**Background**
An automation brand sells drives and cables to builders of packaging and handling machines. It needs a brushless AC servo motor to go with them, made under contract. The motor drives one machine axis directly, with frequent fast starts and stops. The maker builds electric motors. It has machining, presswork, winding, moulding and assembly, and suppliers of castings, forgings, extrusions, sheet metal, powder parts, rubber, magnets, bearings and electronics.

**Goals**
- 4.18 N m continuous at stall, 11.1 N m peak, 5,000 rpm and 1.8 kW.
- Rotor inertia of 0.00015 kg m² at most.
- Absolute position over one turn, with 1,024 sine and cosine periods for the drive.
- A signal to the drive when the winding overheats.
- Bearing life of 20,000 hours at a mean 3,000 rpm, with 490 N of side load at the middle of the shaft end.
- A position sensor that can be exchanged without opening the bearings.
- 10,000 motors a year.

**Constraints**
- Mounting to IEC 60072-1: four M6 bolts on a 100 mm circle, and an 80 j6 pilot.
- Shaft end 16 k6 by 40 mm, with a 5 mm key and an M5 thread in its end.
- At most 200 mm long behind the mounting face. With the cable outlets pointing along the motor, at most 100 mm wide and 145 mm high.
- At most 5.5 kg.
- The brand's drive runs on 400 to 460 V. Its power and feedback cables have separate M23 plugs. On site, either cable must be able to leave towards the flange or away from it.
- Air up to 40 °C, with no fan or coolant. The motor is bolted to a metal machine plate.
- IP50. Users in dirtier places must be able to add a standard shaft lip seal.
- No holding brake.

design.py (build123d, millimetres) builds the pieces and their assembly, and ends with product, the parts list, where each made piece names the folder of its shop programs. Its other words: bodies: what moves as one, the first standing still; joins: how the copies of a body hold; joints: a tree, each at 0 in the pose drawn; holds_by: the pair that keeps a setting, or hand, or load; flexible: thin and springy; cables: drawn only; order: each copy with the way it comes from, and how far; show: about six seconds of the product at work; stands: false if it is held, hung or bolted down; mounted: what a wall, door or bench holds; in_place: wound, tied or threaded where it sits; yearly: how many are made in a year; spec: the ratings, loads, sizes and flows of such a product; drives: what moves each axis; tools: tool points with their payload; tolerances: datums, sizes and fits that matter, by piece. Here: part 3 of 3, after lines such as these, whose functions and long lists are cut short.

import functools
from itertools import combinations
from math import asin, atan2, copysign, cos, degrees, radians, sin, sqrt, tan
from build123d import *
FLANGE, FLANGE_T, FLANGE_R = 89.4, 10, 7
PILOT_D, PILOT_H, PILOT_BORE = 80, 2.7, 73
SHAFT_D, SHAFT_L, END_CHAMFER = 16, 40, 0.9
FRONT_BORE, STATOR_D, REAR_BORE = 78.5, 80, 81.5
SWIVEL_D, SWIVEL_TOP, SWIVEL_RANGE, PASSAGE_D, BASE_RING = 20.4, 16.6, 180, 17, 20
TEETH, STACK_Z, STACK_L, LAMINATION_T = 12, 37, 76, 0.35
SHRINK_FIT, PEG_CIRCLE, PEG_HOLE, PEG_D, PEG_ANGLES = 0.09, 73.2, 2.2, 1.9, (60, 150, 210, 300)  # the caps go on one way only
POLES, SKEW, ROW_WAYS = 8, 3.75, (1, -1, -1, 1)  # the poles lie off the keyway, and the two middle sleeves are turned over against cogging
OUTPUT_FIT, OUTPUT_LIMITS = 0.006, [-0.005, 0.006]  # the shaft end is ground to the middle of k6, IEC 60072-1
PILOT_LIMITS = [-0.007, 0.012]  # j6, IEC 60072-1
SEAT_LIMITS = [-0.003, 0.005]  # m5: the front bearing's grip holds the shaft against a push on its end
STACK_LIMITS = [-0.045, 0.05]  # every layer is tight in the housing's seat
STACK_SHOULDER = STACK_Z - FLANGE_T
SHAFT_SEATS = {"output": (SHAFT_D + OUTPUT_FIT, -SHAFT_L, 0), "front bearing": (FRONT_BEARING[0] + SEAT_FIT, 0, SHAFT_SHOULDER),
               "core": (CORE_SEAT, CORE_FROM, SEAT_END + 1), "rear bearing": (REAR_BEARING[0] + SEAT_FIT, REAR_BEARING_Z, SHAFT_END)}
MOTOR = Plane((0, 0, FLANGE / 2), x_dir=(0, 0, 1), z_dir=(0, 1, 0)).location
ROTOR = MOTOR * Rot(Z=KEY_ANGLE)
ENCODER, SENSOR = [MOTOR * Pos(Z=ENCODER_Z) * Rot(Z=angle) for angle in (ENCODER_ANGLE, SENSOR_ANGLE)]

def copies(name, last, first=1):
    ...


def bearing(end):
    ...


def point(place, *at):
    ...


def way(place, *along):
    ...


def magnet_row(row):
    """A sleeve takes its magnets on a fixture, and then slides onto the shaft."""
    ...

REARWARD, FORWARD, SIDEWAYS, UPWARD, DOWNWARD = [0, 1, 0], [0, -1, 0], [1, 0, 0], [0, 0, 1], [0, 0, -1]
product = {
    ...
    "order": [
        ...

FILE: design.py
        {"group": "rotor", "steps": [
            {"put": ["Shaft-1"]},
            {"put": ["Balance ring-1"], "from": REARWARD, "travel": 115},
            {"put": ["Rotor key-1"], "from": way(ROTOR, 1, 0, 0), "travel": 15},
            *[step for row in range(len(ROW_WAYS)) for step in magnet_row(row)],
            {"put": ["Balance ring-2"], "from": REARWARD, "travel": 35},
            {"put": ["Magnet band-1"], "in_place": "wound"},
            {"put": bearing("Rear"), "from": REARWARD, "travel": 20},
            {"put": ["Shaft circlip-1"], "from": REARWARD, "travel": 10},
            {"group": "front shield", "steps": [
                {"put": ["Front flange-1"]},
                {"put": ["Bearing shim-1"], "from": FORWARD, "travel": 30},
                {"put": ["Front bearing O-ring-1"], "from": FORWARD, "travel": 25},
                {"put": bearing("Front"), "from": FORWARD, "travel": 30},
                {"put": ["Bore circlip-1"], "from": FORWARD, "travel": 20},
                {"put": ["Front O-ring-1"], "from": REARWARD, "travel": 20},
            ]},
            {"put": ["@front shield"], "from": FORWARD, "travel": 70},
        ]},
        {"put": ["@rotor"], "from": FORWARD, "travel": 140},
        {"put": copies("Housing screw", 4), "from": FORWARD, "travel": 25},
        {"group": "rear shield", "steps": [
            {"put": ["Rear housing-1"]},
            {"put": ["Rear O-ring-1"], "from": FORWARD, "travel": 15},
            {"put": ["Wave spring-1"], "from": FORWARD, "travel": 20},
            {"put": ["Bearing O-ring-1"], "from": FORWARD, "travel": 15},
        ]},
        {"put": ["@rear shield"], "from": REARWARD, "travel": 25},  # the switches' leads and plug come through their window
        {"put": copies("Housing screw", 8, 5), "from": REARWARD, "travel": 50},
        {"put": ["Power lead tie-1", "Signal lead tie-1"], "in_place": "tied"},
        {"put": copies("Base O-ring", 2), "from": SIDEWAYS, "travel": 10},
        {"put": copies("Connector base", 2), "from": SIDEWAYS, "travel": 20},
        {"put": copies("Connector screw", 8), "from": SIDEWAYS, "travel": 25},
        *[{"put": [f"Connector {part}-{k}" for part in ("stem", "cap", "nose")], "from": SIDEWAYS, "travel": 20} for k in (1, 2)],
        {"group": "power contacts", "steps": [{"put": ["Power insert-1"]}, {"put": copies("Power pin", 4), "from": REARWARD, "travel": 25}]},
        {"put": ["@power contacts"], "from": FORWARD, "travel": 25},
        {"group": "feedback contacts", "steps": [{"put": ["Feedback insert-1"]}, {"put": copies("Feedback pin", 10), "from": REARWARD, "travel": 25}]},
        {"put": ["@feedback contacts"], "from": FORWARD, "travel": 25},
        {"put": ["Feedback seal-1"], "from": FORWARD, "travel": 15},
        {"put": ["Earth lug-1"], "from": REARWARD, "travel": 40},
        {"put": ["Earth washer-1"], "from": REARWARD, "travel": 40},
        {"put": ["Earth screw-1"], "from": REARWARD, "travel": 40},
        {"put": ["Phase plug-1"], "from": REARWARD, "travel": 45},
        {"put": ["Encoder body-1", "Encoder board-1", "Sensor socket-1", "Encoder torque plate-1", "Encoder shaft-1", "Encoder disc-1"], "from": REARWARD, "travel": 45},
        {"put": ["Encoder centre screw-1", *copies("Encoder tab screw", 2)], "from": REARWARD, "travel": 55},
        *[{"put": [plug], "path": [[7 * v for v in way(place, 1, 0, 0)], [0, 15, 0]]} for plug, place in (("Encoder plug-1", ENCODER), ("Sensor plug-1", SENSOR))],
        {"put": ["Cover gasket-1"], "from": REARWARD, "travel": 10},
        {"put": ["Encoder cover-1"], "from": REARWARD, "travel": 15},
        {"put": copies("Cover screw", 4), "from": REARWARD, "travel": 20},
        {"put": ["Warning label-1"], "from": UPWARD, "travel": 10},
        {"put": ["Warning label-2"], "from": DOWNWARD, "travel": 10},
        {"put": ["Key-1"], "from": way(ROTOR, 1, 0, 0), "travel": 10},
    ],
    "show": [
        {"move": {"shaft": 90}, "seconds": 0.6}, {"move": {"shaft": -90}, "seconds": 0.8}, {"move": {"shaft": 1080}, "seconds": 2.6},
        {"move": {"power swivel": -SWIVEL_RANGE, "feedback swivel": SWIVEL_RANGE}, "seconds": 1}, {"move": {"power swivel": 0, "feedback swivel": 0, "shaft": 720}, "seconds": 1},
    ],
    "tolerances": {
        "Shaft": {"features": [{"at": [-size / 2, 0, (start + end) / 2], "size": limits} for (size, start, end), limits in
                               ((SHAFT_SEATS["output"], OUTPUT_LIMITS), (SHAFT_SEATS["front bearing"], SEAT_LIMITS))]},
        "Front flange": {"features": [{"at": [PILOT_D / 2, 0, -PILOT_H / 2], "size": PILOT_LIMITS}]},
        "Stator housing": {"features": [{"at": [0, STATOR_D / 2, STACK_SHOULDER + STACK_L / 2], "size": "H7"}]},
        "Stator lamination": {"features": [{"at": [0, (STATOR_D + SHRINK_FIT) / 2, LAMINATION_T / 2], "size": STACK_LIMITS}]},
    },
    "stands": False,
    "mounted": ["Front flange-1"],
    "spec": {
        "grams": 4600, "size": [130.5, 219.8, FLANGE], "mates": [["Front flange-1", "PCD 100"]], "volts": 400, "watts": 1800, "ip": 50,
        "loads": [{"on": "Shaft-1", "newtons": 490, "way": DOWNWARD, "at": point(MOTOR, 0, 0, -SHAFT_L / 2)}, {"joint": "shaft", "newton_metres": 11.1}],
    },
}
